The university's rescue robot team needs a new base for next season: a remotely driven tracked robot with flippers that goes into a mock collapsed building, gets over rubble and stairs, and carries our sensors to the victims. We build one a year. Students take it apart between runs, so ordinary hand tools have to do.

It must climb stairs with 200 mm risers, normally at 35 degrees and at worst 45, with 3 kg of arm and sensors on top. Another group builds those on their own lid, so leave the top free. It should be able to lift its whole body on its flippers, swing a flipper a quarter turn within 5 seconds, and drive at 0.35 m/s or better. The lanes are 1.2 m wide and it has to turn round in them; the doorways are 750 mm. I want 40 mm clear under the belly and nothing there to catch. With batteries it should weigh 30 kg, so that two people can lift it over a barrier. One charge must last half an hour of hard driving. If someone hits the stop or the power goes on a slope, it must stay where it is, and a stop mustn't shut down the computer. It runs indoors, dry, but in dust and wood chips.

You'll have to house the electronics we own: a PC/104 stack of four cards, 90 x 96 mm each, and an attitude unit of 58 x 58 x 22 mm, both on 5 V. The radio link is 5 GHz, and our chargers are for 25.9 V lithium packs. The faculty workshop has printers, a foundry corner, welding, sheet metal and machine tools, and we can order from the usual moulders, extruders, gear makers, platers and circuit-board houses.

**Design reasoning**

**Stairs against lanes**

A 200 mm riser at 35° puts the stair's edges 200 / sin 35° = 349 mm apart. To climb without rocking, the robot should span two pitches, 698 mm. A plain track of that length still can't get onto the first step, because its front axle must lie above the riser: that means wheels of over 200 mm radius or a raised nose, and neither can lift the body. So the tracks stay low, with axles 85 mm up, and the flippers do the reaching.

Two front flippers of 300 mm on a 450 mm wheelbase would span 750 mm, but they can't lift the tail. I take four. The tip axles then stand 1,050 mm apart, and a flipper turned about 7° down brings its tip onto the line of the main track. With the flippers upright the robot is 620 mm long and 654 mm wide over its end caps, a diagonal of 0.90 m, so it turns in the lane.

The two flippers of one side share a plane. Each reaches 349 mm from its pivot, so they would collide if both folded inward, and the computer must interlock them by their angle sensors; the model doesn't hold that software yet. Separate planes would avoid that, but another 76 mm a side makes 806 mm, too wide for the door.

I expect about 34 kg, so I size everything for 37 kg with the arm: 363 N. With 0.3 for belt drag, each track needs 181 N × (sin 35° + 0.3 cos 35°) × 0.0764 m = 11.4 N m, and just under 13 N m at 45°. Standing on four tips takes 91 N × 0.3 m = 27 N m per flipper, and perhaps 34 with the tips scrubbing.

**Two drives on one axis**

A flipper that pivots on the track wheel's own axis keeps its belt at constant length as it swings, and needs no wires if its motor stays in the body. So each corner has a hollow 7075 axle, 35 mm across its seats and 23 inside, which carries two track wheels and the flipper belt's root pulley. A steel shaft runs through it and turns the flipper. At 70 N m the shaft's 13 mm waist sees 16 × 70,000 / (π × 13³) = 162 MPa in shear, against a shear yield near 375 for quenched and tempered 42CrMo4.

The track motor with gearhead, brake and encoder is 181 mm long. Set across a 138 mm track it would stick into the box, where the batteries go. I lay it along the track, inside the belt loop, and turn the corner with a 2:1 bevel pair. That gives 0.17 N m × 66 × 0.72 × 2 × 0.95 = 15 N m. At 53 rpm, 24 grooves of 20 mm pitch make 0.42 m/s. The spring-applied brake holds 0.4 × 132 = 53 N m. A ball bearing beside the pinion keeps the tooth force off the gearhead.

For the flippers I weigh more planetary stages and a second bevel pair against a worm. The worm wins on room and parts, though it wastes over half the power: 0.08 N m × 33 × 0.75 × 40 × 0.45 = 35.6 N m, which I rate at 35. Its 4.3° lead locks at rest only if friction is above 0.07, and grease can bring it lower. So each flipper motor has a spring-applied brake of 0.1 N m, 16 mm long, between motor and encoder.

A fall onto a flipper would load the worm's teeth, so the bronze wheel sits on a 10° cone of the shaft, pressed by a disc spring. On two diagonal tips a flipper sees 181 N × 0.3 m = 54 N m. A clutch set to 60 N m would lose 6 of them to a hundredth of a millimetre of wear on the cone, and a raised body could then drop on someone. So I press the spring by 0.6 of its 1.1 mm. With 8,800 N and a greased friction of 0.055 the wheel slips at 0.055 × 8,800 × 0.145 m = 70 N m, or 230 N at the tip, and two hundredths of wear still leave 57 N m. The worm then pushes with 70 / 0.030 = 2,330 N. Even a single bronze tooth, 14 × 2.9 mm at its root, sees 57 MPa in shear from that, against a yield near 90. The angle sensor reads a magnet on the shaft, so a slip loses no position.

**Belts that can't slip**

At the drive's 25 N m peak a track pulls 327 N. A friction drive would need heavy pretension in dust, so every belt is driven by form. Two rows of teeth on the main belt straddle the wheels' webs and guide it. Studs on the flipper belt enter holes in the root pulley and push the dirt through them. The main belt has a pinned joint: links on one side and a flipper on the other would trap an endless one. Its lower run slides on an acetal plate level with the wheels. The worm case leaves no room for a third wheel, so an acetal shoe backs the belt there.

The idler axle shifts 9 mm with its whole flipper drive to tension the main belt. Each flipper tip slides 25 mm, pushed by a long hexagon screw that a spanner reaches through the flipper's window.

**Tying the tracks through an open box**

The lid belongs to someone else, so the box is open and soft in twist. On two diagonal flipper tips, the twist between the track units is 181 N × 0.525 m = 95 N m. I don't ask the box to carry it. Each unit has two 7075 links that cross the box above its floor and are screwed to the other unit's, 90 mm either side of the middle. Each pair carries 95 / 0.18 = 530 N. At the floor screw's hole a single link has 6.5 × 14 mm left, which gives 44 N m / 212 mm³ = 207 MPa, against a yield near 500.

The box is 2 mm 5052, bent and welded. Two packs and the card stack stand in line on its flat floor, which sets its length. All posts are clinched flush, so the belly is smooth, 49 mm up.

**Making one a year**

No tooling pays at this volume. Side plates, bulkheads and flipper plates are laser-cut 6061, so each is flat and joined by tapped edges or spacers. The side plates are 5 mm, pocketed to 1.5 where nothing bears. Wheels, housings and shafts are turned, with bearing seats cut in the same chucking as what must run true to them. The worm cases are milled. The grease case round the bevel pair is printed PETG. Both track units are one design turned end for end, so the right one drives at the front and the left one at the rear; only the worm cases need two hands.

I buy the gearmotors, bevel pairs, worm wheels, belts, bearings and packs.

**Power and wiring**

Each 25.9 V, 10 Ah pack feeds one track unit through its own fuse and relay; the packs are never joined. The stop button drops both relays and the soft-start transistors, while the 5 V converter stays on. Three motor controllers sit in a closed bay in each unit, so only one power lead and one CAN lead come to it from the box, through a gland. The angle sensors' leads run in the 11 mm gap beside the box.

**Assembly and service**

Worm cases and axles are built on the bench, with the clutches run in and set there. They slide into the frame from its ends; then come wiring, outer plate, deck, slider and belt, and last the flippers. The finished units go onto the box from both sides. To draw one later, the power board and one pack must come out first, because they cover lap screws.

**Verdicts**

- Stairs with 3 kg: torque met, 15 N m against 13 at 45°. Grip on the edges, and balance with the arm's real height and reach, are to be tested.
- Lifting the body: to be tested. The flippers give 35 N m against 27, but perhaps 34 with the tips scrubbing.
- Quarter turn: met, 3.6 s of 5 at 25°/s.
- Speed: met, 0.42 m/s against 0.35.
- Doorway: met, 654 mm of 750. Lane: met, 0.90 m of 1.2 with flippers upright. Turning on the spot at a grip of 1 takes (363 × 0.45 / 4 / 0.346 + 181 × 0.3) × 0.0764 = 13 N m of a track's 15.
- Belly: met, 49 mm against 40.
- Mass: missed, about 34 kg. Three motors, belts and plates in each track unit are the reason. Each of two lifters bears 17 kg instead of 15. No cheap change takes out 4 kg, so I ask the team: will 34 kg do, or should two flippers go, and with them the lift of the whole body? This stays open until they answer.
- Half an hour: met for charge, 10 Ah / (12.8 + 0.7) A = 0.74 h, about 45 minutes with every drive at its rating. The heat in the closed bays isn't shown and must be worked out.
- Staying put: met for the track brakes, each of which holds 53 N m against 13 at 45°. The belts' grip is open, as on the stairs. The flippers can't rely on their worms: if the worm's friction falls as low as the clutch's, only gearhead drag would hold them, and a body that sinks off its tips can crush a hand. Their brakes hold 0.1 N m, where two diagonal tips ask for 54 / (33 × 40) = 0.041 N m even without friction, and the clutches, as set, hold 70 N m against 54. Worn by two hundredths they keep only 57, so the nut must be reset before that; how soon is to be tested.
- Computer on after a stop: met, its converter isn't fed through the relays.
- Cards, attitude unit, radio and packs: met. All have their places, the 5 V load is 3.1 A of the converter's 4, and the packs give 25.9 V.
- Free top: met over the box. In use the antenna stands up behind it, and the flippers swing up beside it.
- Fixing the lid: missed. The rim has no fixings yet; their kind and places must be agreed with the group that builds it.
- Hand tools: met for flippers, main belts and boards. Missed for the pressed tip axles and worm bearings, which need a vice or a press. A guide frame with its tip ready pressed, to swap in with hexagon keys and a spanner, must be added as a spare; the model has none yet. For the worms, the team must say whether bench work will do.
- Dust: to be tested. The worm cases and controller bays are closed, but the flippers' belts and tips are open, and so is the box until its lid is on.

Other weak spots: on two diagonal tips a flipper sees 54 N m, which the motor can't raise; the brake and the clutch can only hold it. The disc spring is stiff, so a hundredth of a millimetre of wear on the cone costs about a tenth of the slip torque; it needs a check with a spring balance before each event. The controllers' motor and onward power sockets are alike, and labels alone won't stop a swap: one of them needs another kind of plug.

design.py (build123d, millimetres) builds the pieces and their assembly, and ends with product, the parts list, where each made piece names the folder of its shop programs. Its other words: bodies: what moves as one, the first standing still; joins: how the copies of a body hold; joints: a tree, each at 0 in the pose drawn; couples: gears, screws, belts and cables; rolls: how it runs on the floor; cables: drawn only; order: each copy with the way it comes from, and how far; show: about six seconds of the product at work; along: threaded on before the wire is fixed; yearly: how many are made in a year; spec: the ratings, loads, sizes and flows of such a product; drives: what moves each axis; tools: tool points with their payload. Part 1 of 4:

FILE: design.py
"""Four-flipper tracked rescue robot: two track units, four flippers and an open control box."""

import math

from build123d import *


# The bow points to -X. A track unit is laid out as seen from its outer side: X to the right, Y up from the axles, Z outward from the inner plate.

# ---- layout
WHEELBASE = 450
FLIPPER_SPAN = 300
UNIT_W = 138  # over the side plates and the belt
LINK_GAP = 11  # box to track unit
FLIPPER_GAP = 10
FLIPPER_W = 66
LEAD_IN = 0.5
EDGE_BREAK = 0.3  # on the cut edges that a hand meets
K5, M5, PLASTIC_PRESS = 0.005, 0.012, 0.08  # over size: journals under ball bearings, a seat in acetal
TIGHT, SLIP = 0.02, 0.02  # a pressed seat is bored this much under size, a locating one this much over

# ---- belts
WHEEL_R, ROOT_R, TIP_R = 75, 72, 39  # under the belts
CARCASS, CLEAT_H, CLEAT_FOOT, CLEAT_TOP = 4, 6, 9, 5
MAIN_CLEATS, FLIPPER_CLEATS = 73, 51
BELT_PITCH, WHEEL_GROOVES, ROOT_HOLES = 20, 24, 23  # every belt is driven by form
TOOTH_FOOT, TOOTH_TOP, TOOTH_H, TOOTH_W, TOOTH_R = 10.15, 6.5, 5, 12, 2  # two rows of T20 teeth in a main belt
GROOVE_PLAY, TOOTH_LANE_W, TOOTH_LANE_H = 0.25, 14, 5.5
STUD_FOOT, STUD_TOP, STUD_H = 8.4, 6.4, 4  # one row of studs in a flipper belt
STUD_GROOVE_W, STUD_GROOVE_H = 9, 4.5
AXLE_HEIGHT = WHEEL_R + CARCASS + CLEAT_H

# ---- box
BOX_L, BOX_W, BOX_WALL_H, BOX_SLOPE, BOX_T = 495, 186, 156, 36, 2
BOX_BEND_R = 2
FLOOR_Z = AXLE_HEIGHT - BOX_SLOPE  # underside
UNIT_Y = BOX_W / 2 + LINK_GAP
HARNESS_X, HARNESS_H, HARNESS_SLOT = 55, 10, (24, 12)  # at the wall's foot; its grommet passes an XT60 plug
HARNESS_Y = HARNESS_H - BOX_SLOPE
GROMMET_HOLE, GROMMET_BORE, GROMMET_LIP = 14, 10, 1.5
GLAND_THREAD, GLAND_BORE, GLAND_H, GLAND_SEAL_L = 20, 14, 22, 10  # the bore passes XT30 and XH plugs
FEED, SIGNAL_LEAD, FEED_ASIDE, CAN_ASIDE = 3.6, 3, -2.5, 3  # thickness of the two leads in the gland, and their places
OVAL_LIP, OVAL_WALL = 1.5, 1

# ---- body links
LINK_T, LINK_H, LINK_TOP, LINK_FILLET, LINK_PLAY = 12, 14, 21, 3, 0.3
LAP_X, LAP_SCREW_Y = 90, 60  # each link is screwed to one of the other unit, so that the open box needn't carry the twist between the units
LINK_X = (LINK_T / 2 + LAP_X, LINK_T / 2 - LAP_X)
LINK_L = LINK_GAP + BOX_W  # through both walls, above the floor: the belly is smooth
LINK_POST, BIG_CLINCH_D = 4, 7.1
LINK_BOTTOM = LINK_POST - BOX_SLOPE
LINK_SCREW_Y, LINK_DOWEL_Y = (14, LINK_BOTTOM + LINK_H / 2), -5
DOWEL_D, DOWEL_L, LINK_THREAD = 5, 12, 10
FLOOR_SCREW_Y = 83  # close to the walls, so that the floor isn't bent
LINK_FOOT_HOLES = (UNIT_Y - FLOOR_SCREW_Y, UNIT_Y + FLOOR_SCREW_Y)
LAP_THREAD, LAP_HOLE = ((UNIT_Y + side * LAP_SCREW_Y, LINK_BOTTOM + LINK_H / 2) for side in (-1, 1))

# ---- side plates and what lies between them
PLATE_R, PLATE_T = 67, 5
OUTER_Z = UNIT_W - PLATE_T
COLUMN_X = (-125, -45, 35, 115)
COLUMN_Y = (26, 10, -43, -61)
INNER_COLUMN_Y = COLUMN_Y[1:]  # the flipper motors pass where the top one would be
BAR, BAR_W, BAR_X = 12, 8, (-150, -75, 0, 75)
BAR_Y = BAR / 2 - PLATE_R
BRACKET_X, BRACKET_T = 153, 10
BRACKET_OUTER_Y, BRACKET_INNER_Y = (43, BAR_Y), (-43, BAR_Y)
BRACKET_WEB, BRACKET_FOOT, BRACKET_POST, BRACKET_TOP = (63.5, 112), 16, 37, 54
BRACKET_WINDOW = (26, 22, -46)  # width, height, middle
EDGE_THREAD, TRAY_THREAD = 9, 6
BULKHEAD_T, BULKHEAD_TOP, BULKHEAD_EAR = 8, 25.5, (118, 31)  # the ear takes the outer plate's top screw
BULKHEAD_WINDOWS = ((20, 59, -61, 16), (11, 40, -36, 3), (65, 118, -61, -27.5), (114.5, 127, -36, 3), (95, 127, -38, -27.5))  # from Z, to Z, from Y, to Y
STAY_WINDOWS = ((20, 118, -36, 15), (11, 127, -36, 3))
STAY_Y, STAY_Z, STAY_L, STAY_THREAD = -44, 35, 100, 9  # a stay props each worm case against the belt's pull, next to the axle's bearing
STAY_BOSS = (-19, -4, -49)  # on the case: from x, to x, underside
CORNER_R = 5
TAKE_UP = (-3, 6)  # travel of the idler axle along X, from taut to slack
POCKET_DEPTH = 3.5  # in the side plates' inner faces
OUTER_POCKETS = ((-186, -132, 16, 60), (-186, -132, -50, -16), (-174, -132, -50, 60), (-118, -52, -50, 60), (-38, 28, -50, 60), (42, 108, -50, 60), (122, 145, -50, 60), (161, 188, -60, 60),
                 (194, 246, 38, 58), (194, 246, -58, -38), (263, 283, -22, 22), (-246, -192, 38, 58), (-246, -192, -58, -38), (-283, -263, -22, 22))  # from X, to X, from Y, to Y
INNER_POCKETS = ((-118, -52, 24, 60), (-118, -94, -50, 40), (-70, -52, -50, 40), (-38, 28, -50, 60), (-38, 108, 24, 60), (42, 84, -6, 60), (122, 145, -50, 60), (191, 259, -34, 34), (-258, -190, -34, 34))
POCKET_R = 7
JACK_L, JACK_W, JACK_T, JACK_Z, JACK_SCREW_L = 10, 22, 8, 3.2, 20  # the jack outside and the stay inside set the idler axle's tension and tracking
JACK_BOLTS, JACK_GAP = ((0, 6.5), (0, -6.5)), TAKE_UP[1] + 1
SPANNER_SLOT = (-136, 8, -30)  # middle, width, top: way to the stay's nut from under the belly
SENSOR_WINDOW = 30
SENSOR_LEAD_Y, CLIP_X = 30, (-195, -100, 100, 195)
SLIDER_T, SLIDER_L, SLIDER_BODY_L, SLIDER_ENTRY = 8, 456, 364, 3
SLIDER_SCREW_Z, SLIDER_SCREW_SINK = (26, 96), 0.5  # the heads lie clear of the belt
SLIDER_SKIN, SLIDER_POCKET_Z = 1.5, ((4, 43), (62.5, 114))  # pockets in its back
SLIDER_POCKET_X = ((-178, -157), (-119, -82), (-68, -7), (7, 68), (82, 110), (122, 178))
DECK_T, DECK_L, DECK_POST, DECK_BEND_R, DECK_LIP, DECK_LIP_ANGLE = 1.2, 260, 40, 2, 12, 30  # lid of the controllers' bay, under the belt's upper run
WALL_T, WALL_PLAY = 0.8, 0.2  # ends of that bay
WALL_X = (COLUMN_X[-1] + BULKHEAD_T / 2 + WALL_T, COLUMN_X[0] - BULKHEAD_T / 2)
SHOE_T, SHOE_R, SHOE_ANGLE, SHOE_PLAY = 8, WHEEL_R - 1, 78, 0.2  # under the belt's inner third, round the worm case
SHOE_BOLT_R, SHOE_WINDOW_R, SHOE_WINDOW_W, SHOE_WINDOWS = 49, 58.5, 18, ((-54, 36), (18, 4))  # windows: from an angle, over an angle

# ---- worm drive of a flipper
WORM_MODULE, WHEEL_TEETH, WORM_CENTRES, LEAD_ANGLE, BACKLASH = 1.5, 40, 40, 4.3, 0.2
WHEEL_PITCH_R = WORM_MODULE * WHEEL_TEETH / 2 / math.cos(math.radians(LEAD_ANGLE))
WORM_PITCH_R = WORM_CENTRES - WHEEL_PITCH_R
WORM_LEAD = math.pi * WORM_MODULE / math.cos(math.radians(LEAD_ANGLE))
WORM_GROOVE_FLOOR = 1
WORM_Z, WORM_THREAD_L, WORM_NECK_D = 23.5, 26, 15.5
WORM_BEARING, WORM_SHIM = (12, 28, 8), (28, 20, 0.5)  # 7001, face to face; the DIN 988 shims are picked for 0.05 of end play at most
WORM_FAR, WORM_NEAR, WORM_END, WORM_SETS = -24, 34, 52, (44.5, 49)  # along the worm, toward its motor
WORM_WHEEL_W, WORM_WHEEL_D = 14, 64.6
# Slip clutch: a disc spring presses the wheel on a cone of the shaft. It runs in the worm's grease; greased and run in, it is set to 70 N m by the nut, which takes thread locker.
CONE_D, CONE_ANGLE, CONE_L, CONE_DRAW, CONE_HOLLOW = 44, 10, 10, 0.5, (36, 6.5)
CLUTCH_SPRING, CLUTCH_SPRING_H, CLUTCH_SPRING_FREE = (50, 25.4, 3), 3.5, 4.1  # DIN 2093 A 50
CLUTCH_WASHER_T, CLUTCH_RECESS_D, CLUTCH_THREAD, CLUTCH_FLATS, CLUTCH_PLAY = 1.5, 50.6, 25, 21, 0.2
CLUTCH_NUT_AF, CLUTCH_NUT_T = 32, 4
CONE_Z = WORM_Z - WORM_WHEEL_W / 2
CLUTCH_WASHER_Z = CONE_Z + CONE_L
CASE_H, CASE_R, CASE_ROOM_R, CASE_FLOOR = 37, 42, 33, 4
CASE_FACE, CASE_BACK, CASE_TOP, CASE_CORNER = 40, 35, 62, 8
CASE_LUG_W, CASE_LUG_T, CASE_BOLT_R = 14, 10, 58
CASE_BOLT_ANGLES = (0, 72, 108, 180, 252, 288)
CASE_EYE, WORM_BORE_L, WORM_RELIEF_D = 12, CASE_FACE - WORM_FAR + WORM_BEARING[2], 21
ADAPTER_THREAD, COVER_THREAD, CASE_THREAD = 6.5, 8, 8.5
COVER_Z = PLATE_T + CASE_H
COVER_T, COVER_SPIGOT, COVER_BOLT_R = 3, 6, 37.5
COVER_BOLT_ANGLES = (15, 165, 225, 315)
ADAPTER_W, ADAPTER_H, ADAPTER_L, ADAPTER_WALL, ADAPTER_ROOM = 36, 42, 20, 5, 24
ADAPTER_BOLTS, ADAPTER_SCREW_HEAD, ADAPTER_KEY_HOLE = (28, 34), 6, 8
ADAPTER_KEY_AT = sum(WORM_SETS) / 2 - CASE_FACE
FLIPPER_GEARHEAD, FLIPPER_MOTOR, FLIPPER_BRAKE, FLIPPER_ENCODER = (32, 36), (36, 71), (32, 16), (32, 18)  # diameter, length
FLIPPER_PILOT, FLIPPER_PCD, FLIPPER_OUT_D, FLIPPER_OUT_L, FLIPPER_FLAT = 20, 26, 6, 20, 5.5
FLIPPER_MOTOR_AT = CASE_FACE + ADAPTER_L
SENSOR_D, SENSOR_BOLT_R, PCB_T = 26, 9.5, 1.6
MAGNET_D, MAGNET_H, MAGNET_Z, HOLDER_D, HOLDER_SUNK, GLUE_PLAY = 6, 3, 7.5, 10, 4, 0.1

# ---- axles
AXLE_BEARING = (35, 47, 7)  # 6807
AXLE_D, AXLE_BORE, AXLE_COLLAR_D = AXLE_BEARING[0], 23, 40
KEYED_BORE = AXLE_D + 0.06  # F8: the wheels slide on over the bearing seats
ABUT_D, LIP_D, HUB_D = 39, 43, 47  # shoulders for the inner and the outer ring; pulley hubs
AXLE_WAIST_D, AXLE_WAIST_Z, AXLE_WAIST_RAMP = 29, (66, 106), 11
AXLE_FROM, AXLE_TO = COVER_Z + COVER_T - AXLE_BEARING[2], 195
WHEEL_W, WHEEL_NOSE, WHEEL_RIM, WHEEL_WEB = 16, 1, 6.5, 3
WHEEL_WINDOW_R, WHEEL_SPOKE = (34, 66), 12
AXLE_FLOAT = 0.2  # at the inner bearing, for the side plate's thickness
INNER_WHEEL_Z = COVER_Z + COVER_T + AXLE_FLOAT + WHEEL_NOSE + WHEEL_W  # the faces toward the pinion
OUTER_WHEEL_Z = UNIT_W - AXLE_BEARING[2] - WHEEL_NOSE - WHEEL_W
TOOTH_ROW_Z = (INNER_WHEEL_Z - (WHEEL_W + WHEEL_WEB) / 2, OUTER_WHEEL_Z + (WHEEL_W + WHEEL_WEB) / 2)  # the rows straddle the two webs, which guide the belt
HOUSING_D, HOUSING_FLANGE_D, HOUSING_T, HOUSING_BOLTS = 54, 88, 4, (44, 54)
HOUSING_SLOT, HOUSING_SQUARE, HOUSING_THREADS = 2 * max(TAKE_UP), 68, (60, 22)
BUSH_L, BUSH_FLANGE_D, BUSH_FLANGE_T = 16.5, 30, 1.5
SHAFT_D, SHAFT_PLAY, END_FLOAT = 20, 0.04, 0.1
SHAFT_END_D, SHAFT_BORE, SHAFT_BORE_TO = 16, 9, 54
HOLDER_TOP = CONE_Z + CONE_HOLLOW[1] + HOLDER_SUNK
SHAFT_WAIST_D, SHAFT_WAIST_Z, SHAFT_WAIST_RAMP = 13, (56, 177), 10  # between the bushes
SHAFT_COLLAR = AXLE_FROM - BUSH_FLANGE_T - END_FLOAT
SHAFT_SHOULDER = AXLE_TO + BUSH_FLANGE_T + END_FLOAT
AXLE_KEY, HUB_KEY, PINION_KEY = (6, 14), (5, 20), (4, 16)  # DIN 6885 A: width, length
KEY_SUNK = {4: 2.5, 5: 3, 6: 3.5}
KEY_CLEAR = 0.3
CIRCLIP_T, CIRCLIP_GROOVE, CIRCLIP_GROOVE_W = 1.5, 33, 1.6  # DIN 471, 35

# ---- bevel drive of a track
BEVEL_MODULE, PINION_TEETH, BEVEL_TEETH, BEVEL_FACE = 2, 20, 40, 12
PINION_Z = 87
BEVEL_BACK, BEVEL_BOLT_R, BEVEL_THREAD = OUTER_WHEEL_Z - PINION_Z, 30, 6  # the tap drill stops short of the tooth roots
PINION_SHOULDER, PINION_BACK, PINION_KEY_AT, PINION_SET_AT = 44, 63, 54, 55.5  # from the cones' apex
PINION_BEARING, PINION_ABUT_D = (20, 32, 7), 23  # 6804; it takes the tooth force off the gearhead's shaft
CARRIER_D, CARRIER_BORES, CARRIER_FLANGE, CARRIER_T, CARRIER_SPIGOT = 37, (28, 24), (38, 62), 4, 2
CARRIER_BOLTS, CARRIER_KEY_HOLE = ((0, 26), (0, -26)), 5
DRIVE_GEARHEAD, DRIVE_MOTOR, DRIVE_BRAKE, DRIVE_ENCODER = (42, 70), (40, 71), (40, 22), (36, 18)
DRIVE_PILOT, DRIVE_PCD, DRIVE_OUT_D, DRIVE_OUT_L = 28, 35, 12, 32
DRIVE_MOTOR_AT = WHEELBASE / 2 - BRACKET_X + BRACKET_T / 2
CARRIER_FOOT = DRIVE_MOTOR_AT - BRACKET_T
DRIVE_SCREW_HEAD, DRIVE_SCREW_SINK = 8, 6.5  # the heads lie below the carrier's spigot
MOTOR_SEAT_PLAY = 0.2
GEAR_ROOM_R, GEAR_WALL, GEAR_FLOOR, GEAR_GAP = 42.5, 1.4, 1.2, 0.5  # the case round the bevel pair, and its running gap
GEAR_CASE_Z, GEAR_CASE_H = INNER_WHEEL_Z + GEAR_GAP, 49
GEAR_EAR_T, GEAR_BOLTS = 3, (98, 39)
BEVEL_HUB_D = 70

# ---- flipper
FLIPPER_Z = UNIT_W + FLIPPER_GAP
FLIPPER_MID = FLIPPER_Z + FLIPPER_W / 2
FLIPPER_T, FLIPPER_ROOT_R, FLIPPER_TIP_R = 3, 67, 34
FLIPPER_INSIDE = FLIPPER_W - 2 * FLIPPER_T
WINDOW_X, WINDOW_R, WINDOW_TIP_X, WINDOW_TIP_R = 58, 25, 259, 1.5
SPACER_ROWS = ((90, 39), (154, 32.5), (218, 26))
SPACER_AT = [(x, side * y) for x, y in SPACER_ROWS for side in (1, -1)]
TIP_HOLE_D, TIP_BOLT_R = 17, 23
HUB_FLANGE_D, HUB_T, HUB_BOSS_D, HUB_BOLT_R = 44, 5, 25, 17
HUB_TO = FLIPPER_Z + FLIPPER_W + HUB_T
SHAFT_TO = HUB_TO - 0.5  # the end cap clamps the hub
CAP_D, CAP_T = 20, 4
ROOT_W, ROOT_RIM, ROOT_HUB_Z, ROOT_WEB, ROOT_BAND = 44, 2, (175, 190), 2, 2.5
AXLE_KEY_Z = (INNER_WHEEL_Z - (WHEEL_W + WHEEL_NOSE) / 2, OUTER_WHEEL_Z + (WHEEL_W + WHEEL_NOSE) / 2, sum(ROOT_HUB_Z) / 2)
HUB_KEY_Z = (SHAFT_SHOULDER + SHAFT_TO) / 2
SHORT_RING = FLIPPER_GAP + FLIPPER_T - AXLE_BEARING[2]
LONG_RING = ROOT_HUB_Z[0] - FLIPPER_Z - FLIPPER_T
SPACER_D, SPACER_SHANK_D, SPACER_COLLAR_D, SPACER_COLLAR_L, SPACER_THREAD = 8, 7.8, 10, 3, 9
GUIDE_W, GUIDE_FROM, GUIDE_TO, GUIDE_RAIL, GUIDE_LUG_R = 14, 72, 228, 9, 8
GUIDE_SKIN, GUIDE_DEPTH = 2, 33
TIP_BEARING = (10, 26, 8)  # 6000
TIP_TRAVEL = 25
TIP_PULLEY_W, TIP_PULLEY_BORE, TIP_PULLEY_HOLE_D, TIP_PULLEY_HOLE_R = 44, 22, 16, 24
TIP_COLLAR_D = 13
SLEEVE_L = (FLIPPER_INSIDE - TIP_PULLEY_W) / 2 - FLIPPER_T
CHEEK_R, CHEEK_TAIL_R, CHEEK_SLOT_W = 33, 9, 4
BRIDGE_X, BRIDGE_D, BRIDGE_PIN_D, BRIDGE_FLAT, BRIDGE_FLAT_W = 50, 12, 8, 5, 12
CLAMP_EDGE, CLAMP_SLOT_W, CLAMP_ARM_W, CLAMP_EYE_D = 5.5, 13.3, 6, 14
TENSION_SCREW_L = 120  # its hexagon head lies where the window is 34 wide, for a spanner from the side

# ---- electrics
TRAY_X, TRAY_Z, TRAY_T, TRAY_L, TRAY_W = -5, 90, 1.5, 247, 80
TRAY_SCREW_Z, TRAY_WINDOW = (64, 110), (60, 56)
CONTROLLER_L, CONTROLLER_W, CONTROLLER_HOLES, CONTROLLER_PITCH = 70, 80, (58, 70), 80
CONTROLLER_X = [TRAY_X + k * CONTROLLER_PITCH for k in (1, 0, -1)]  # flipper at the drive end, track, flipper at the idler
CONTROLLER_PLUGS = {"power on": (-18, 33), "motor": (0, 33), "power in": (18, 33), "can on": (-19, -34), "can in": (-7.5, -34), "encoder": (5.5, -34), "angle": (18.5, -34), "brake": (29, -4)}
CLINCH_D, TRAY_POST, FLOOR_POST = 4.2, 6, 8
POWER_AT, POWER_L, POWER_W, POWER_HOLES = (0, 42), 144, 64, (136, 56)
CHANNEL_X = (43, -43)  # one channel for each pack and its track unit
CHANNEL_PLUGS, FUSE_AT, FUSE_PEG = {"battery": (-11, -26), "unit": (9, -26)}, (-11, -16), 2.4
POWER_PLUGS = {"computer": (-18, -25), "monitor": (-6, -27), "stop": (10, -27), "switch": (10, -19)}
BATTERY, BATTERY_AT = (132, 68, 58), (140, -42)  # 7S3P of 18650 cells
CRADLE_T, CRADLE_END, CRADLE_PLAY, CRADLE_POST, CRADLE_WINDOW = 1.5, 20, 0.5, 20, (104, 44)
CRADLE_EAR_X, CRADLE_EAR_SPAN, CRADLE_EAR_W = (-33, 54), 80, 10  # clear of the links; the screws stand beside the pack
CRADLE_SCREWS = [(x, side * CRADLE_EAR_SPAN / 2) for x in CRADLE_EAR_X for side in (1, -1)]
PAD_T, PAD_EDGE = 3, 2
STRAP_X, STRAP_W, STRAP_T = (122, 177), 20, 1.5
STACK_AT, CARD_L, CARD_W, CARD_GAP = (-23, -41), 90, 96, 15.24  # PC/104
STACK_POST, BUS_TAILS = 14, 10.5  # the lowest card's bus pins clear the floor
CARD_HOLES = ((-40, -42.9), (40, -42.9), (-36.2, 42.9), (37.5, 42.9))
STOP_AT, STOP_HOLE, ROCKER_AT, ROCKER_HOLE = (-20, 158), 16.2, (-55, 188), (13, 19.2)  # on the stern: y, height above the ground
ANTENNA_AT, ANTENNA_HOLE, ANTENNA_L, ANTENNA_D, ANTENNA_OUT = (-75, 120), 6.5, 170, 10, 22
IMU_AT, IMU_L, IMU_H, IMU_BASE, IMU_SCREWS = (-160, 35), 58, 22, 7, 48

# ---- screws
PITCH = {3: 0.5, 4: 0.7, 5: 0.8, 6: 1, GLAND_THREAD: 1.5, CLUTCH_THREAD: 1}
CLEARANCE = {3: 3.4, 4: 4.5, 5: 5.5, 6: 6.6}
SUNK_HEAD = 2.24  # ISO 10642, times the thread
UP, DOWN = (Align.CENTER, Align.CENTER, Align.MIN), (Align.CENTER, Align.CENTER, Align.MAX)


# ---------------------------------------------------------------- shared features

def polar(radius, angle):
    return radius * math.cos(math.radians(angle)), radius * math.sin(math.radians(angle))


def grid(across, up, x=0, y=0):
    return [(x + i * across / 2, y + k * up / 2) for i in (-1, 1) for k in (-1, 1)]


CASE_BOLTS = [polar(CASE_BOLT_R, a) for a in CASE_BOLT_ANGLES]
COVER_BOLTS = [polar(COVER_BOLT_R, a) for a in COVER_BOLT_ANGLES]
HUB_BOLTS = [polar(HUB_BOLT_R, a) for a in range(30, 360, 60)]
TIP_BOLTS = [polar(TIP_BOLT_R, a) for a in range(0, 360, 90)]
FLIPPER_SCREWS = SPACER_AT + [(FLIPPER_SPAN + x, y) for x, y in TIP_BOLTS]
BEVEL_BOLTS = [polar(BEVEL_BOLT_R, a) for a in range(30, 360, 60)]
SHOE_BOLTS = [polar(SHOE_BOLT_R, CASE_BOLT_ANGLES[k]) for k in (0, -1)]
TIP_PULLEY_HOLES = [polar(TIP_PULLEY_HOLE_R, a) for a in range(0, 360, 45)]
DRIVE_BOLTS = [polar(DRIVE_PCD / 2, a) for a in range(45, 360, 90)]
GEARHEAD_BOLTS = [polar(FLIPPER_PCD / 2, a) for a in range(45, 360, 90)]
SENSOR_BOLTS = [(SENSOR_BOLT_R, 0), (-SENSOR_BOLT_R, 0)]
OUTER_JACK = (HOUSING_SQUARE / 2 + JACK_GAP + JACK_L / 2 - WHEELBASE / 2, 0)
OUTER_JACK_BOLTS = [(OUTER_JACK[0] + x, OUTER_JACK[1] + y) for x, y in JACK_BOLTS]
OUTER_SCREWS = [(x, y) for x in COLUMN_X for y in COLUMN_Y] + [(x, BAR_Y) for x in BAR_X] + [(BRACKET_X, y) for y in BRACKET_OUTER_Y]
INNER_SCREWS = [(x, y) for x in COLUMN_X for y in INNER_COLUMN_Y] + [(x, BAR_Y) for x in BAR_X] + [(BRACKET_X, y) for y in BRACKET_INNER_Y]
SLIDER_SCREWS = [(x, z) for x in BAR_X for z in SLIDER_SCREW_Z]
DECK_POSTS = [(x - TRAY_X, TRAY_Z - z) for x in COLUMN_X for z in TRAY_SCREW_Z]
TRAY_POSTS = [p for x in CONTROLLER_X for p in grid(*CONTROLLER_HOLES, x - TRAY_X)]
FLOOR_SCREWS = [(side * x, y) for side in (1, -1) for x in LINK_X for y in (FLOOR_SCREW_Y, -FLOOR_SCREW_Y)]
STACK_POSTS = [(STACK_AT[0] + x, STACK_AT[1] + y) for x, y in CARD_HOLES]
POWER_POSTS = grid(*POWER_HOLES, *POWER_AT)
IMU_BOLTS = [(IMU_AT[0], IMU_AT[1] + side * IMU_SCREWS / 2) for side in (1, -1)]
CRADLE_POSTS = [(end * (BATTERY_AT[0] + x), BATTERY_AT[1] + y) for end in (1, -1) for x, y in CRADLE_SCREWS]


def turned(*corners):
    """Half section for a revolve about Z, from corners (diameter, z) or (diameter, z, chamfer)."""
    points = []
    for before, here, after in zip(corners[-1:] + corners[:-1], corners, corners[1:] + corners[:1]):
        at = Vector(here[0] / 2, here[1])
        points += [at + (Vector(n[0] / 2, n[1]) - at).normalized() * here[2] for n in (before, after)] if len(here) > 2 else [at]
    return Plane.XZ * Face(Wire.make_polygon(points))


def tapped(d, depth):
    """A blind tapped hole, down from its mouth; the drill goes three pitches deeper."""
    core, floor = d - PITCH[d], -depth - 3 * PITCH[d]
    return Solid.revolve(turned((0, 0), (d, 0), (d, -depth), (core, -depth), (core, floor), (0, floor - 0.3 * core)), 360, Axis.Z)


def sunk(d, depth, below=0):
    """A countersunk clearance hole, down from its mouth; the head lies this far below it."""
    mouth = SUNK_HEAD * d + 2 * below
    return Solid.revolve(turned((0, 0), (mouth, 0), (CLEARANCE[d], (CLEARANCE[d] - mouth) / 2), (CLEARANCE[d], -depth), (0, -depth)), 360, Axis.Z)


def seat(d, depth):
    """A bore with a lead-in, down from its mouth."""
    return Solid.revolve(turned((0, 0), (d + 2 * LEAD_IN, 0), (d, -LEAD_IN), (d, -depth), (0, -depth)), 360, Axis.Z)


def flat_faces(piece):
    """The underside and the top of a plate."""
    faces = piece.faces().sort_by(Axis.Z)
    return faces[0], faces[-1]


def facing(at, way):
    return Location(Plane(at, z_dir=way))


def loop(x0, r0, x1, r1):
    """The line round two circles on the X axis."""
    lean = math.degrees(math.acos((r0 - r1) / (x1 - x0)))
    a, b = Vector(x0, 0) + Vector(polar(r0, lean)), Vector(x1, 0) + Vector(polar(r1, lean))
    low = lambda p: Vector(p.X, -p.Y)
    return Wire([Edge.make_line(low(a), low(b)), Edge.make_three_point_arc(low(b), (x1 + r1, 0), b), Edge.make_line(b, a), Edge.make_three_point_arc(a, (x0 - r0, 0), low(a))])


def keyway_top(bore, key):
    return bore / 2 - KEY_SUNK[key[0]] + key[0] + KEY_CLEAR


def hub_keyway(bore, key):
    return Solid.make_box(keyway_top(bore, key), key[0], 400, Plane((0, -key[0] / 2, -200)))


def key_place(d, key, z):
    return Pos(d / 2 - KEY_SUNK[key[0]], 0, z) * Rot(0, 90, 0)


def shaft_keyway(d, key, z):
    return key_place(d, key, z) * Solid.extrude(Face(loop((key[0] - key[1]) / 2, key[0] / 2, (key[1] - key[0]) / 2, key[0] / 2)), (0, 0, key[0]))


def flank(teeth, pitch_r, module, play, shift=0, tip=1):
    """Radii of an involute flank of 20 degrees from root to tip, each with half the tooth's angle there."""
    base, thicker = pitch_r * math.cos(math.radians(20)), shift * math.tan(math.radians(20)) - play / 2
    involute = lambda r: math.tan(math.acos(min(base / r, 1))) - math.acos(min(base / r, 1))
    radii = [pitch_r + shift + k * module for k in (-1.25, -0.85, -0.4, 0, 0.5, tip)]
    return [(r, math.pi / 2 / teeth + thicker / pitch_r + involute(pitch_r) - involute(r)) for r in radii]


# ---------------------------------------------------------------- box

def hull_outline(inset):
    """Side view of the box, inset from its outside."""
    x, foot, ease = BOX_L / 2 - inset, BOX_L / 2 - BOX_SLOPE, inset * math.tan(math.radians(22.5))
    half = [(foot - ease, inset), (x, BOX_SLOPE + ease), (x, BOX_SLOPE + BOX_WALL_H)]
    with BuildSketch() as outline:
        Polygon(*half, *[(-x, y) for x, y in half[::-1]], align=None)
        fillet(outline.vertices().sort_by(Axis.Y)[:4], BOX_BEND_R + BOX_T - inset)
    return outline.sketch


def stern_holes():
    """x is the robot's Y, y the height above the box's underside"""
    with BuildSketch() as holes, Locations((0, -FLOOR_Z)):
        for at, d in ((STOP_AT, STOP_HOLE), (ANTENNA_AT, ANTENNA_HOLE)):
            with Locations(at):
                Circle(d / 2)
        with Locations(ROCKER_AT):
            Rectangle(*ROCKER_HOLE)
    return holes.sketch


def make_hull():
    with BuildPart() as hull:
        extrude(Plane.XZ * (hull_outline(0) - hull_outline(BOX_T)), BOX_W / 2 - BOX_T, both=True)
        chamfer(hull.edges().filter_by(Axis.Y).group_by(Axis.Z)[-1], EDGE_BREAK)  # the rim, filed after welding
        with BuildSketch():  # for clinch posts and studs, which lie flush with the belly
            for d, places in ((BIG_CLINCH_D, FLOOR_SCREWS + CRADLE_POSTS), (CLINCH_D, STACK_POSTS + POWER_POSTS), (3, IMU_BOLTS)):
                with Locations(places):
                    Circle(d / 2)
        extrude(amount=BOX_T, mode=Mode.SUBTRACT)
        extrude(Plane.YZ.offset(BOX_L / 2) * stern_holes(), -BOX_T, mode=Mode.SUBTRACT)
    return hull.part


def make_box_side():
    with BuildPart() as side:
        extrude(hull_outline(0), BOX_T)
        inside, outside = flat_faces(side)
        chamfer([*outside.edges(), inside.edges().sort_by(Axis.Y)[-1]], EDGE_BREAK)  # the other inside edges lie in the seam
        with BuildSketch():
            with Locations((HARNESS_X, HARNESS_H)):
                SlotOverall(*HARNESS_SLOT)
            with Locations([(end * x, LINK_POST + LINK_H / 2) for end in (1, -1) for x in LINK_X]):
                Rectangle(LINK_T + 2 * LINK_PLAY, LINK_H + 2 * LINK_PLAY)
        extrude(amount=BOX_T, mode=Mode.SUBTRACT)
    return side.part


def make_link():
    """x runs from the inner plate through the box; y is up from the axles."""
    top, upright = LINK_BOTTOM + LINK_H, LINK_GAP - LINK_FILLET
    with BuildPart() as link:
        with BuildSketch() as outline:
            Polygon((0, LINK_BOTTOM), (LINK_L, LINK_BOTTOM), (LINK_L, top), (upright, top), (upright, LINK_TOP), (0, LINK_TOP), align=None)
            fillet(outline.vertices().sort_by_distance((upright, top, 0))[0], LINK_FILLET)
            chamfer(outline.vertices().group_by(Axis.X)[-1], LEAD_IN)
        extrude(amount=LINK_T / 2, both=True)
        with BuildSketch(Plane.XZ), Locations((LINK_L, -LINK_T / 2)):  # lead-in of the face that laps the other unit's link
            RegularPolygon(LEAD_IN, 4)
        extrude(amount=-LINK_BOTTOM, mode=Mode.SUBTRACT)
        with Locations([facing((0, y, 0), (-1, 0, 0)) for y in LINK_SCREW_Y[1:]]):
            add(tapped(6, LINK_THREAD), mode=Mode.SUBTRACT)
        with Locations(facing((0, LINK_SCREW_Y[0], 0), (-1, 0, 0))):
            Cylinder(3, LINK_GAP, align=DOWN, mode=Mode.SUBTRACT)
        with Locations(facing((0, LINK_DOWEL_Y, 0), (-1, 0, 0))):
            Cylinder((DOWEL_D - TIGHT) / 2, LINK_GAP, align=DOWN, mode=Mode.SUBTRACT)
        with Locations([facing((x, top, 0), (0, 1, 0)) for x in LINK_FOOT_HOLES]):
            Cylinder(CLEARANCE[5] / 2, LINK_H, align=DOWN, mode=Mode.SUBTRACT)
        with Locations(LAP_THREAD):
            Hole(3)  # M6
        with Locations(LAP_HOLE):
            Hole(CLEARANCE[6] / 2)
    return link.part


CRADLE_L = BATTERY[0] + 2 * (CRADLE_PLAY + CRADLE_T)


def make_battery_cradle():
    """Its turned-up ends stop the pack lengthwise; the straps go round both."""
    with BuildPart() as cradle:
        with BuildSketch(Plane.XZ):
            for inset, mode in ((0, Mode.ADD), (CRADLE_T, Mode.SUBTRACT)):
                with Locations((0, CRADLE_END)):
                    RectangleRounded(CRADLE_L - 2 * inset, 2 * (CRADLE_END - inset), 2 * CRADLE_T - inset, mode=mode)
            Rectangle(2 * CRADLE_L, 2 * CRADLE_END, mode=Mode.INTERSECT)
        extrude(amount=BATTERY[1] / 2, both=True)
        with BuildSketch(), Locations([(x, 0) for x in CRADLE_EAR_X]):
            SlotCenterToCenter(CRADLE_EAR_SPAN, CRADLE_EAR_W, rotation=90)
        extrude(amount=CRADLE_T)
        with BuildSketch():
            RectangleRounded(*CRADLE_WINDOW, CORNER_R)
            with Locations(CRADLE_SCREWS):
                Circle(CLEARANCE[4] / 2)
        extrude(amount=CRADLE_T, mode=Mode.SUBTRACT)
    return cradle.part


def make_battery_pad():
    with BuildPart() as pad:
        with BuildSketch():
            RectangleRounded(BATTERY[0] - 2 * PAD_EDGE, BATTERY[1], 3)
            RectangleRounded(*CRADLE_WINDOW, CORNER_R, mode=Mode.SUBTRACT)
        extrude(amount=PAD_T)
    return pad.part


def circuit_board(length, width, holes):
    with BuildPart() as board:
        with BuildSketch():
            Rectangle(length, width)
            with Locations(holes):
                Circle(1.6, mode=Mode.SUBTRACT)
        extrude(amount=PCB_T)
    return board.part


def make_power_board():
    with BuildPart() as board:
        add(circuit_board(POWER_L, POWER_W, grid(*POWER_HOLES)))
        with Locations([(x + FUSE_AT[0], FUSE_AT[1]) for x in CHANNEL_X]):
            Hole(FUSE_PEG / 2)
    return board.part


def make_controller():
    return circuit_board(CONTROLLER_L, CONTROLLER_W, grid(*CONTROLLER_HOLES))


# ---------------------------------------------------------------- frame of a track unit

def idler_slot(d, x=0, y=0):
    """A slot over the idler's take-up, round a point that is measured from its axle."""
    return Pos(x - WHEELBASE / 2, y) * Face(loop(TAKE_UP[0], d / 2, TAKE_UP[1], d / 2))


def pockets(boxes):
    with BuildSketch() as outline:
        for x0, x1, y0, y1 in boxes:
            with Locations(((x0 + x1) / 2, (y0 + y1) / 2)):
                RectangleRounded(x1 - x0, y1 - y0, POCKET_R)
    return outline.sketch


def make_outer_plate():
    with BuildPart() as plate:
        with BuildSketch():
            SlotCenterToCenter(WHEELBASE, 2 * PLATE_R)
            add(idler_slot(HOUSING_D), mode=Mode.SUBTRACT)
            with Locations((WHEELBASE / 2, 0)):
                Circle(HOUSING_D / 2, mode=Mode.SUBTRACT)
        extrude(amount=PLATE_T)
        chamfer([edge for seat_rim in plate.faces().sort_by(Axis.Z)[-1].inner_wires() for edge in seat_rim.edges()], LEAD_IN)
        chamfer([edge for face in flat_faces(plate) for edge in face.outer_wire().edges()], EDGE_BREAK)
        extrude(pockets(OUTER_POCKETS), POCKET_DEPTH, mode=Mode.SUBTRACT)
        with Locations(grid(*HOUSING_BOLTS, WHEELBASE / 2) + grid(*HOUSING_BOLTS, -WHEELBASE / 2)):
            Hole(2)  # M4
        with Locations(OUTER_JACK_BOLTS):
            Hole(1.5)  # M3
        with Locations([(x, y, PLATE_T) for x, y in OUTER_SCREWS]):
            add(sunk(4, PLATE_T), mode=Mode.SUBTRACT)
    return plate.part


def make_inner_plate():
    with BuildPart() as plate:
        with BuildSketch():
            SlotCenterToCenter(WHEELBASE, 2 * PLATE_R)
            add([idler_slot(SENSOR_WINDOW), *(idler_slot(CLEARANCE[5], x, y) for x, y in CASE_BOLTS)], mode=Mode.SUBTRACT)
            for d, places in ((SENSOR_WINDOW, [(WHEELBASE / 2, 0)]), (GROMMET_HOLE, [(0, SENSOR_LEAD_Y)]), (GLAND_THREAD, [(HARNESS_X, HARNESS_Y)]),  # M20 x 1.5 for the gland
                              (CLEARANCE[6], [(x, y) for x in LINK_X for y in LINK_SCREW_Y]), (DOWEL_D + SLIP, [(x, LINK_DOWEL_Y) for x in LINK_X])):
                with Locations(places):
                    Circle(d / 2, mode=Mode.SUBTRACT)
            with Locations((SPANNER_SLOT[0], -PLATE_R)):
                SlotOverall(2 * (PLATE_R + SPANNER_SLOT[2]), SPANNER_SLOT[1], rotation=90, mode=Mode.SUBTRACT)
        extrude(amount=PLATE_T)
        outside, inside = flat_faces(plate)
        sensor_windows = outside.inner_wires().sort_by(SortBy.LENGTH)[-2:]
        chamfer([edge for rim in (outside.outer_wire(), inside.outer_wire(), *sensor_windows) for edge in rim.edges()], EDGE_BREAK)
        extrude(Pos(0, 0, PLATE_T) * pockets(INNER_POCKETS), -POCKET_DEPTH, mode=Mode.SUBTRACT)
        with Locations([facing((x, y, 0), (0, 0, -1)) for x, y in INNER_SCREWS]):
            add(sunk(4, PLATE_T), mode=Mode.SUBTRACT)
        with Locations([facing((WHEELBASE / 2 + x, y, 0), (0, 0, -1)) for x, y in CASE_BOLTS]):
            add(sunk(5, PLATE_T), mode=Mode.SUBTRACT)
    return plate.part


def edge_mouths(inner, outer):
    return [facing((PLATE_T, y, 0), (-1, 0, 0)) for y in inner] + [facing((OUTER_Z, y, 0), (1, 0, 0)) for y in outer]


def bulkhead_plate(windows, hole_at, hole_d):
    """x is the unit's Z. It ties the side plates and carries the flipper motor's front end."""
    saddle, (ear, ear_top) = (FLIPPER_MOTOR[0] + MOTOR_SEAT_PLAY) / 2, BULKHEAD_EAR
    with BuildPart() as bulkhead:
        with BuildSketch():
            Polygon((PLATE_T, -PLATE_R), (OUTER_Z, -PLATE_R), (OUTER_Z, ear_top), (ear, ear_top), (ear, BULKHEAD_TOP), (PLATE_T, BULKHEAD_TOP), align=None)
            add(Pos(0, WORM_CENTRES) * Face(loop(0, saddle, WORM_Z, saddle)), mode=Mode.SUBTRACT)
            with Locations(hole_at):
                Circle(hole_d / 2, mode=Mode.SUBTRACT)
            for x0, x1, y0, y1 in windows:
                with Locations(((x0 + x1) / 2, (y0 + y1) / 2)):
                    RectangleRounded(x1 - x0, y1 - y0, CORNER_R, mode=Mode.SUBTRACT)
        extrude(amount=BULKHEAD_T / 2, both=True)
        with Locations(edge_mouths(INNER_COLUMN_Y, COLUMN_Y)):
            add(tapped(4, EDGE_THREAD), mode=Mode.SUBTRACT)
        with Locations([facing((z, BULKHEAD_TOP, 0), (0, 1, 0)) for z in TRAY_SCREW_Z]):
            add(tapped(3, TRAY_THREAD), mode=Mode.SUBTRACT)
    return bulkhead.part


def make_bulkhead():
    return bulkhead_plate(BULKHEAD_WINDOWS, (PINION_Z, 0), DRIVE_GEARHEAD[0] + MOTOR_SEAT_PLAY)


def make_stay_bulkhead():
    """Its solid lower third takes the idler's stay."""
    return bulkhead_plate(STAY_WINDOWS, (STAY_Z, STAY_Y), CLEARANCE[5])


def bay_wall(*holes):
    """x is the unit's Z. It is bonded to its bulkhead, and its edges are sealed to the plates."""
    with BuildPart() as wall:
        with BuildSketch():
            with Locations((UNIT_W / 2, 0)):
                Rectangle(OUTER_Z - PLATE_T - 2 * WALL_PLAY, 2 * (PLATE_R - WALL_PLAY))
            with Locations((PLATE_T, WORM_CENTRES)):
                Rectangle(WORM_Z, FLIPPER_MOTOR[0] / 2, mode=Mode.SUBTRACT)  # the motor's hole runs out at the inner plate
            for at, d in (((WORM_Z, WORM_CENTRES), FLIPPER_MOTOR[0] + 2 * WALL_PLAY), ((STAY_Z, STAY_Y), CLEARANCE[5]), *holes):
                with Locations(at):
                    Circle(d / 2, mode=Mode.SUBTRACT)
        extrude(amount=WALL_T)
    return wall.part


def make_drive_end_wall():
    return bay_wall(((PINION_Z, 0), DRIVE_GEARHEAD[0] + 2 * WALL_PLAY))


def make_idler_end_wall():
    return bay_wall()


DECK_MIDDLE, DECK_LIP_W, DECK_NECK = TRAY_Z - UNIT_W / 2, OUTER_Z - PLATE_T - 1, 3


def make_deck():
    """It lies on the side plates' edges; the belt's teeth run up its lips when the upper run is pressed down."""
    with BuildPart() as deck:
        with BuildSketch():
            with Locations((0, DECK_MIDDLE)):
                Rectangle(DECK_L - 2 * DECK_NECK, UNIT_W)
                Rectangle(DECK_L, DECK_LIP_W)
            with Locations(DECK_POSTS):
                Circle(CLEARANCE[3] / 2, mode=Mode.SUBTRACT)
        extrude(amount=DECK_T)
        for end in (1, -1):
            edge, bend = deck.faces().sort_by_distance((end * DECK_L, DECK_MIDDLE, DECK_T / 2))[0], Axis((end * DECK_L / 2, 0, -DECK_BEND_R), (0, end, 0))
            revolve(edge, bend, DECK_LIP_ANGLE)
            extrude(edge.rotate(bend, DECK_LIP_ANGLE), DECK_LIP)
        sides, ends = deck.edges().filter_by(Axis.X).sort_by(Axis.Y), deck.edges().filter_by(Axis.Y).sort_by(Axis.X)
        chamfer([*sides[:2], *sides[-2:], *ends[:2], *ends[-2:]], EDGE_BREAK)
    return deck.part


GEAR_CASE_THREADS = [(GEAR_CASE_Z + z, y) for y, z in grid(*GEAR_BOLTS, 0, GEAR_CASE_H / 2)]


def make_drive_bracket():
    """x is the unit's Z; the gearhead bears on the +z face. The web stands between the two track wheels."""
    (left, right), foot = BRACKET_WEB, BRACKET_FOOT - PLATE_R
    arm, post = BRACKET_OUTER_Y[0], BRACKET_INNER_Y[0] + BAR / 2
    inside = [(right, foot), (right, arm - BAR / 2), (left, foot), (PLATE_T + BRACKET_POST, foot)]
    with BuildPart() as bracket:
        with BuildSketch() as outline:
            Polygon((PLATE_T, -PLATE_R), (OUTER_Z, -PLATE_R), (OUTER_Z, foot), *inside[:2], (OUTER_Z, arm - BAR / 2), (OUTER_Z, BRACKET_TOP), (left, BRACKET_TOP),
                    *inside[2:], (PLATE_T + BRACKET_POST, post), (PLATE_T, post), align=None)
            fillet([v for v in outline.vertices() if any(math.dist((v.X, v.Y), p) < 0.01 for p in inside)], CORNER_R)
            with Locations((PINION_Z, BRACKET_WINDOW[2])):
                RectangleRounded(*BRACKET_WINDOW[:2], CORNER_R, mode=Mode.SUBTRACT)
            with Locations([(PINION_Z + x, y) for x, y in DRIVE_BOLTS]):
                Circle(CLEARANCE[4] / 2, mode=Mode.SUBTRACT)
            with Locations([(PINION_Z + x, y) for x, y in CARRIER_BOLTS]):
                Circle(2, mode=Mode.SUBTRACT)  # M4
            with Locations(GEAR_CASE_THREADS):
                Circle(1.5, mode=Mode.SUBTRACT)  # M3
            with Locations((STAY_Z, STAY_Y)):
                Circle(CLEARANCE[5] / 2, mode=Mode.SUBTRACT)
        extrude(amount=BRACKET_T / 2, both=True)
        with Locations((PINION_Z, 0, BRACKET_T / 2)):
            add(seat(DRIVE_PILOT, BRACKET_T), mode=Mode.SUBTRACT)
        with Locations([(PINION_Z + x, y, -BRACKET_T / 2) for x, y in DRIVE_BOLTS]):
            Cylinder(DRIVE_SCREW_HEAD / 2, DRIVE_SCREW_SINK, align=UP, mode=Mode.SUBTRACT)
        with Locations(edge_mouths(BRACKET_INNER_Y, BRACKET_OUTER_Y)):
            add(tapped(4, EDGE_THREAD), mode=Mode.SUBTRACT)
    return bracket.part


def carrier_blank():
    bore, floor, flange = PINION_BEARING[1] - TIGHT, PINION_SHOULDER + PINION_BEARING[2], CARRIER_FOOT - CARRIER_T
    spigot, end, (wide, narrow) = DRIVE_PILOT - 2 * SLIP, CARRIER_FOOT + CARRIER_SPIGOT, CARRIER_BORES
    return turned((bore, PINION_SHOULDER, LEAD_IN), (CARRIER_D, PINION_SHOULDER, 0.3), (CARRIER_D, flange), (CARRIER_FLANGE[1], flange), (CARRIER_FLANGE[1], CARRIER_FOOT),
                  (spigot, CARRIER_FOOT), (spigot, end, LEAD_IN), (narrow, end), (narrow, flange + 1), (wide, flange + 1), (wide, floor), (bore, floor))


def make_pinion_carrier():
    """z runs from the bevel cones' apex; the spigot shares the gearhead's bore in the bracket."""
    with BuildPart() as carrier:
        revolve(carrier_blank(), Axis.Z)
        with Locations((0, 0, CARRIER_FOOT)):
            Box(CARRIER_FLANGE[0], 2 * CARRIER_FLANGE[1], 2 * CARRIER_FOOT, mode=Mode.INTERSECT)  # flats, to pass between the wheels
        with Locations(CARRIER_BOLTS):
            Hole(CLEARANCE[4] / 2, 2 * CARRIER_FOOT)
        with Locations(facing((0, 0, PINION_SET_AT), (0, 1, 0))):
            Cylinder(CARRIER_KEY_HOLE / 2, CARRIER_D, align=UP, mode=Mode.SUBTRACT)  # way to the set screw
    return carrier.part

def gear_case_outline(inset):
    radius = GEAR_ROOM_R + GEAR_WALL - inset
    with BuildSketch() as outline:
        Circle(radius)
        Rectangle(CARRIER_FOOT, 2 * radius, align=(Align.MAX, Align.CENTER))
    return outline.sketch


def make_gear_case():
    """A cup round the bevel pair that keeps grease in and grit out; the drive bracket closes its open end."""
    with BuildPart() as case:
        extrude(gear_case_outline(0), GEAR_CASE_H)
        with Locations((GEAR_EAR_T / 2 - CARRIER_FOOT, 0)):
            Box(GEAR_EAR_T, 2 * BRACKET_TOP, GEAR_CASE_H, align=UP)
        extrude(Pos(0, 0, GEAR_FLOOR) * gear_case_outline(GEAR_WALL), GEAR_CASE_H, mode=Mode.SUBTRACT)
        Hole(AXLE_COLLAR_D / 2 + GEAR_GAP)
        with Locations([facing((-CARRIER_FOOT, y, z - GEAR_CASE_Z), (1, 0, 0)) for z, y in GEAR_CASE_THREADS]):
            Cylinder(CLEARANCE[3] / 2, GEAR_EAR_T, align=UP, mode=Mode.SUBTRACT)
    return case.part


def make_gear_case_lid():
    with BuildPart() as lid:
        extrude(gear_case_outline(0), GEAR_FLOOR)
        Hole(BEVEL_HUB_D / 2 + GEAR_GAP)
    return lid.part


def make_jack_block():
    with BuildPart() as block:
        Box(JACK_L, JACK_W, JACK_T, align=UP)
        with Locations([(x, y, JACK_T) for x, y in JACK_BOLTS]):
            add(sunk(3, JACK_T), mode=Mode.SUBTRACT)
        with Locations(facing((0, 0, JACK_Z), (1, 0, 0))):
            Cylinder(2, JACK_L, mode=Mode.SUBTRACT)  # M4
    return block.part


def make_cross_bar():
    with BuildPart() as bar:
        with Locations((0, 0, PLATE_T)):
            Box(BAR_W, BAR, OUTER_Z - PLATE_T, align=UP)
        with Locations(facing((0, 0, PLATE_T), (0, 0, -1)), Pos(0, 0, OUTER_Z)):
            add(tapped(4, EDGE_THREAD), mode=Mode.SUBTRACT)
        with Locations([facing((0, 0, z), (0, 1, 0)) for z in SLIDER_SCREW_Z]):
            Cylinder(2, BAR, mode=Mode.SUBTRACT)
    return bar.part


SLIDER_BAY = (INNER_WHEEL_Z - WHEEL_W - 2, OUTER_WHEEL_Z + WHEEL_W + 2)
SLIDER_POCKETS = [(*along, *across) for along in SLIDER_POCKET_X for across in SLIDER_POCKET_Z]


def make_slider():
    """y is the unit's Z; the belt slides on the +z face."""
    with BuildPart() as slider:
        with BuildSketch():
            Rectangle(SLIDER_L, UNIT_W, align=(Align.CENTER, Align.MIN))
            with Locations([(end * SLIDER_L / 2, sum(SLIDER_BAY) / 2) for end in (1, -1)]):
                RectangleRounded(SLIDER_L - SLIDER_BODY_L, SLIDER_BAY[1] - SLIDER_BAY[0], CORNER_R, mode=Mode.SUBTRACT)  # for the wheels
        extrude(amount=SLIDER_T)
        extrude(pockets(SLIDER_POCKETS), SLIDER_T - SLIDER_SKIN, mode=Mode.SUBTRACT)
        chamfer([e for e in slider.edges().group_by(Axis.Z)[-1] if abs(e.center().X) > SLIDER_L / 2 - 0.01], SLIDER_ENTRY)
        with Locations([(0, z, SLIDER_T) for z in TOOTH_ROW_Z]):
            Box(SLIDER_L, TOOTH_LANE_W, TOOTH_LANE_H, align=DOWN, mode=Mode.SUBTRACT)
        with Locations([(x, z, SLIDER_T) for x, z in SLIDER_SCREWS]):
            add(sunk(4, SLIDER_T, SLIDER_SCREW_SINK), mode=Mode.SUBTRACT)
    return slider.part


def make_tray():
    with BuildPart() as tray:
        with BuildSketch():
            RectangleRounded(TRAY_L, TRAY_W, 3)
            with GridLocations(CONTROLLER_PITCH, 0, len(CONTROLLER_X), 1):
                RectangleRounded(*TRAY_WINDOW, CORNER_R, mode=Mode.SUBTRACT)
            with Locations(TRAY_POSTS):
                Circle(CLINCH_D / 2, mode=Mode.SUBTRACT)
            with Locations(DECK_POSTS):
                Circle(CLEARANCE[3] / 2, mode=Mode.SUBTRACT)
            with Locations([(x - TRAY_X, TRAY_Z - BULKHEAD_EAR[0] + 0.5) for x in COLUMN_X]):
                Rectangle(BULKHEAD_T + 1, TRAY_W, align=(Align.CENTER, Align.MAX), mode=Mode.SUBTRACT)  # round the bulkheads' ears
        extrude(amount=TRAY_T)
    return tray.part


# ---------------------------------------------------------------- worm drive

def case_outline(lugs):
    with BuildSketch() as outline:
        Circle(CASE_R)
        Polygon((-CASE_FACE, 0), (CASE_BACK, 0), (CASE_BACK, CASE_TOP), (-CASE_FACE, CASE_TOP), align=None)
        fillet(outline.vertices().group_by(Axis.Y)[-1].sort_by(Axis.X)[-1], CASE_CORNER)
        left, right, under = STAY_BOSS
        if lugs:
            for x, y in CASE_BOLTS:
                if y < 1:
                    SlotCenterPoint((0.75 * x, 0.75 * y), (x, y), CASE_LUG_W)
            right = -left  # the boss stands on a web between the two lower lugs
        Polygon((left, under), (right, under), (right, 0), (left, 0), align=None)
        hollow = [v for v in outline.vertices() if (abs(math.hypot(v.X, v.Y) - CASE_R) < 0.01 and abs(v.Y) > 1) or (lugs and abs(v.Y - under) < 0.01 and abs(v.X) < right / 2)]
        fillet(hollow, 4.5 if lugs else 6.5)
    return outline.sketch


def worm_case(hand):
    """Its motor lies toward -x; hand = -1 gives the mirror image."""
    worm_z = WORM_Z - PLATE_T
    with BuildPart() as case:
        extrude(case_outline(False), CASE_H)
        extrude(case_outline(True), CASE_LUG_T)
        with Locations((0, 0, CASE_H)):
            add(seat(2 * CASE_ROOM_R, CASE_H - CASE_FLOOR), mode=Mode.SUBTRACT)
        Hole(CASE_EYE / 2)
        with Locations(facing((-CASE_FACE, WORM_CENTRES, worm_z), (-1, 0, 0))):
            add(seat(WORM_BEARING[1] + SLIP, WORM_BORE_L), mode=Mode.SUBTRACT)  # the outer rings slide in
            Cylinder(WORM_RELIEF_D / 2, CASE_FACE + CASE_R, align=DOWN, mode=Mode.SUBTRACT)  # an anvil backs the far inner ring through it, and a drift takes it out
        with Locations([facing((-CASE_FACE, y, z), (-1, 0, 0)) for z, y in grid(*ADAPTER_BOLTS, worm_z, WORM_CENTRES)]):
            add(tapped(3, ADAPTER_THREAD), mode=Mode.SUBTRACT)
        with Locations([(x, y, CASE_H) for x, y in COVER_BOLTS]):
            add(tapped(3, COVER_THREAD), mode=Mode.SUBTRACT)
        with Locations([facing((x, y, 0), (0, 0, -1)) for x, y in CASE_BOLTS if y > 1]):
            add(tapped(5, CASE_THREAD), mode=Mode.SUBTRACT)
        with Locations([(x, y) for x, y in CASE_BOLTS if y < 1]):
            Hole(2.5)
        with Locations(SHOE_BOLTS):
            Hole(1.5)  # M3
        with Locations(facing((STAY_BOSS[0], STAY_Y, STAY_Z - PLATE_T), (-1, 0, 0))):
            add(tapped(5, STAY_THREAD), mode=Mode.SUBTRACT)
        with Locations(SENSOR_BOLTS):
            Cylinder(1.5, CASE_FLOOR, align=UP, mode=Mode.SUBTRACT)
        if hand < 0:
            mirror(about=Plane.YZ, mode=Mode.REPLACE)
    return case.part


def make_drive_case():
    return worm_case(1)


def make_idler_case():
    return worm_case(-1)


def make_nose_shoe():
    """It bears on the worm case, and takes the belt when a step strikes it beside the wheels."""
    with BuildPart() as shoe:
        with BuildSketch():
            Polygon((0, 0), polar(2 * SHOE_R, -SHOE_ANGLE), (2 * SHOE_R, 0), polar(2 * SHOE_R, SHOE_ANGLE), align=None)
            Circle(SHOE_R, mode=Mode.INTERSECT)
            fillet([v for v in vertices() if abs(v.Y) > 1], CORNER_R)
            add(offset(case_outline(False), SHOE_PLAY, mode=Mode.PRIVATE), mode=Mode.SUBTRACT)
            for start, sweep in SHOE_WINDOWS:
                SlotArc(Edge.make_circle(SHOE_WINDOW_R, start_angle=start, end_angle=start + sweep), SHOE_WINDOW_W, mode=Mode.SUBTRACT)
            with Locations(SHOE_BOLTS):
                Circle(CLEARANCE[3] / 2, mode=Mode.SUBTRACT)
        extrude(amount=SHOE_T)
    return shoe.part


def cover_blank():
    spigot, floor, bore = 2 * CASE_ROOM_R - 0.1, COVER_T - AXLE_BEARING[2], AXLE_BEARING[1] - TIGHT
    return turned((LIP_D, -COVER_SPIGOT), (spigot, -COVER_SPIGOT, LEAD_IN), (spigot, 0), (2 * CASE_R, 0), (2 * CASE_R, COVER_T, 0.3), (bore, COVER_T, LEAD_IN), (bore, floor), (LIP_D, floor))


def make_case_cover():
    with BuildPart() as cover:
        revolve(cover_blank(), Axis.Z)
        with Locations([(x, y, COVER_T) for x, y in COVER_BOLTS]):
            add(sunk(3, COVER_T), mode=Mode.SUBTRACT)
    return cover.part


ADAPTER_RECESS = WORM_NEAR + WORM_BEARING[2] + WORM_SHIM[2] - CASE_FACE  # the near bearing stands out of the case and centres the adapter


def make_motor_adapter():
    with BuildPart() as adapter:
        with BuildSketch():
            RectangleRounded(ADAPTER_W, ADAPTER_H, 3)
            Circle(FLIPPER_PILOT / 2, mode=Mode.SUBTRACT)
            with Locations(grid(*ADAPTER_BOLTS) + GEARHEAD_BOLTS):
                Circle(CLEARANCE[3] / 2, mode=Mode.SUBTRACT)
        extrude(amount=ADAPTER_L)
        with BuildSketch():
            Circle(ADAPTER_ROOM / 2)
            with Locations(GEARHEAD_BOLTS):
                Circle(ADAPTER_SCREW_HEAD / 2)
        extrude(amount=ADAPTER_L - ADAPTER_WALL, mode=Mode.SUBTRACT)
        with Locations(facing((0, 0, 0), (0, 0, -1))):
            add(seat(WORM_BEARING[1] + SLIP, ADAPTER_RECESS), mode=Mode.SUBTRACT)
        with Locations(facing((0, 0, ADAPTER_KEY_AT), (0, 1, 0))):
            Cylinder(ADAPTER_KEY_HOLE / 2, ADAPTER_H, align=UP, mode=Mode.SUBTRACT)  # way to the set screws
    return adapter.part


WORM_TIP_R, WORM_ROOT_R = WORM_PITCH_R + WORM_MODULE, WORM_PITCH_R - 1.25 * WORM_MODULE
WORM_CONE = WORM_TIP_R - WORM_NECK_D / 2  # the thread runs out on 45 degrees
WORM_SOCKET = FLIPPER_OUT_L - FLIPPER_MOTOR_AT + WORM_END + 1.5
